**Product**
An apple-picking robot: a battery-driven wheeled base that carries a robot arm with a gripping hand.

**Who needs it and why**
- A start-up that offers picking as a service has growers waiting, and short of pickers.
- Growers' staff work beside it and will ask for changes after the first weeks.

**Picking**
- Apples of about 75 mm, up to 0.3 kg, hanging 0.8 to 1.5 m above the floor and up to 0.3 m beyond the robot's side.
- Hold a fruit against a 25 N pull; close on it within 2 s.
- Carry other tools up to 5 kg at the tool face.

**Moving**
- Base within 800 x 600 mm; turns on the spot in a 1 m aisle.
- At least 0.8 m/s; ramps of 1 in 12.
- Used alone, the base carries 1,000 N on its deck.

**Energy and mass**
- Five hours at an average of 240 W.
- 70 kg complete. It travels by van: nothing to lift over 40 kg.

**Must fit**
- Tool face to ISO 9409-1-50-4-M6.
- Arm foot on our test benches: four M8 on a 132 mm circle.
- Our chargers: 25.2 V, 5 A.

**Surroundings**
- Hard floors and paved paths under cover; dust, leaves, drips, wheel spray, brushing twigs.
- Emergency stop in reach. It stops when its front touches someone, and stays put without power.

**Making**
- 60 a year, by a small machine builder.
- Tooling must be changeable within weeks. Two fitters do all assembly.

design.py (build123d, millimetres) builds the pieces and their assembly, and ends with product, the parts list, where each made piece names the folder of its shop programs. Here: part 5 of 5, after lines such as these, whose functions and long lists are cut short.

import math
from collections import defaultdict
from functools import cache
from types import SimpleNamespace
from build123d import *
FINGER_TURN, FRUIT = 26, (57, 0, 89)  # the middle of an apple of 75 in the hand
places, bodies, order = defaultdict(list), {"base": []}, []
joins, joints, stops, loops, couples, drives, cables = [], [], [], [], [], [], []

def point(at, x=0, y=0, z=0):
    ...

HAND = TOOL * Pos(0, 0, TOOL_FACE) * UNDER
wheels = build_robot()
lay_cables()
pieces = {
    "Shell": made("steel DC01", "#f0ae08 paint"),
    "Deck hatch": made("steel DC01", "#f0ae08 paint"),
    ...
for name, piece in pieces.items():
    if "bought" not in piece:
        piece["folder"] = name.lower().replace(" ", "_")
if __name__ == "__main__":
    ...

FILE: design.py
    product = {
        "name": "EVE Clever apple-picking mobile manipulator robot",
        "yearly": 60,
        "pieces": pieces, "bodies": bodies, "joins": joins, "joints": joints, "stops": stops, "loops": loops, "couples": couples, "drives": drives, "cables": cables, "order": order,
        "rolls": {"along": [0, -1, 0], "wheels": wheels},
        # The tyres carry half its weight. It is meant for hard floors and ramps of 1 in 12: on a friction of 0.4 its brakes hold 7 degrees in every pose with fruit, and 5 with 5 kg.
        "tools": [{"on": "Tool flange-1", "at": point(HAND), "payload_kg": 5}, {"on": "Palm-1", "at": point(HAND, *FRUIT), "payload_kg": 0.3}],
        "carries": [{"on": ["Shell-1"], "newtons": 1000}],
        "show": [{"move": {"roll": 250}, "seconds": 0.8},
                 {"move": {"J2": 40, "J3": 20}, "seconds": 0.6},
                 {"move": {"J1": -95, "J2": 30, "J3": 70, "J4": -10, "J5": 50, "grip": -1000}, "seconds": 1.4},
                 {"move": {"grip": 600}, "seconds": 0.9},
                 {"move": {"J6": 120}, "seconds": 0.8},
                 {"move": {"J1": 0, "J2": 20, "J3": 25, "J4": 45, "J5": 0, "J6": 0}, "seconds": 1.2},
                 {"move": {"J2": -20, "J3": 20, "J4": 0}, "seconds": 0.8},
                 {"move": {"grip": -1000}, "seconds": 0.9},
                 {"move": {"J2": 0, "J3": 0, "grip": 0}, "seconds": 0.8},
                 {"move": {"roll": 0}, "seconds": 0.8}],
        "spec": {"grams": 70000, "volts": 22.2, "watts": 240, "run_hours": 5, "mates": [["Tool flange-1", "PCD 50"], ["Foot-1", "PCD 132"]]},
    }
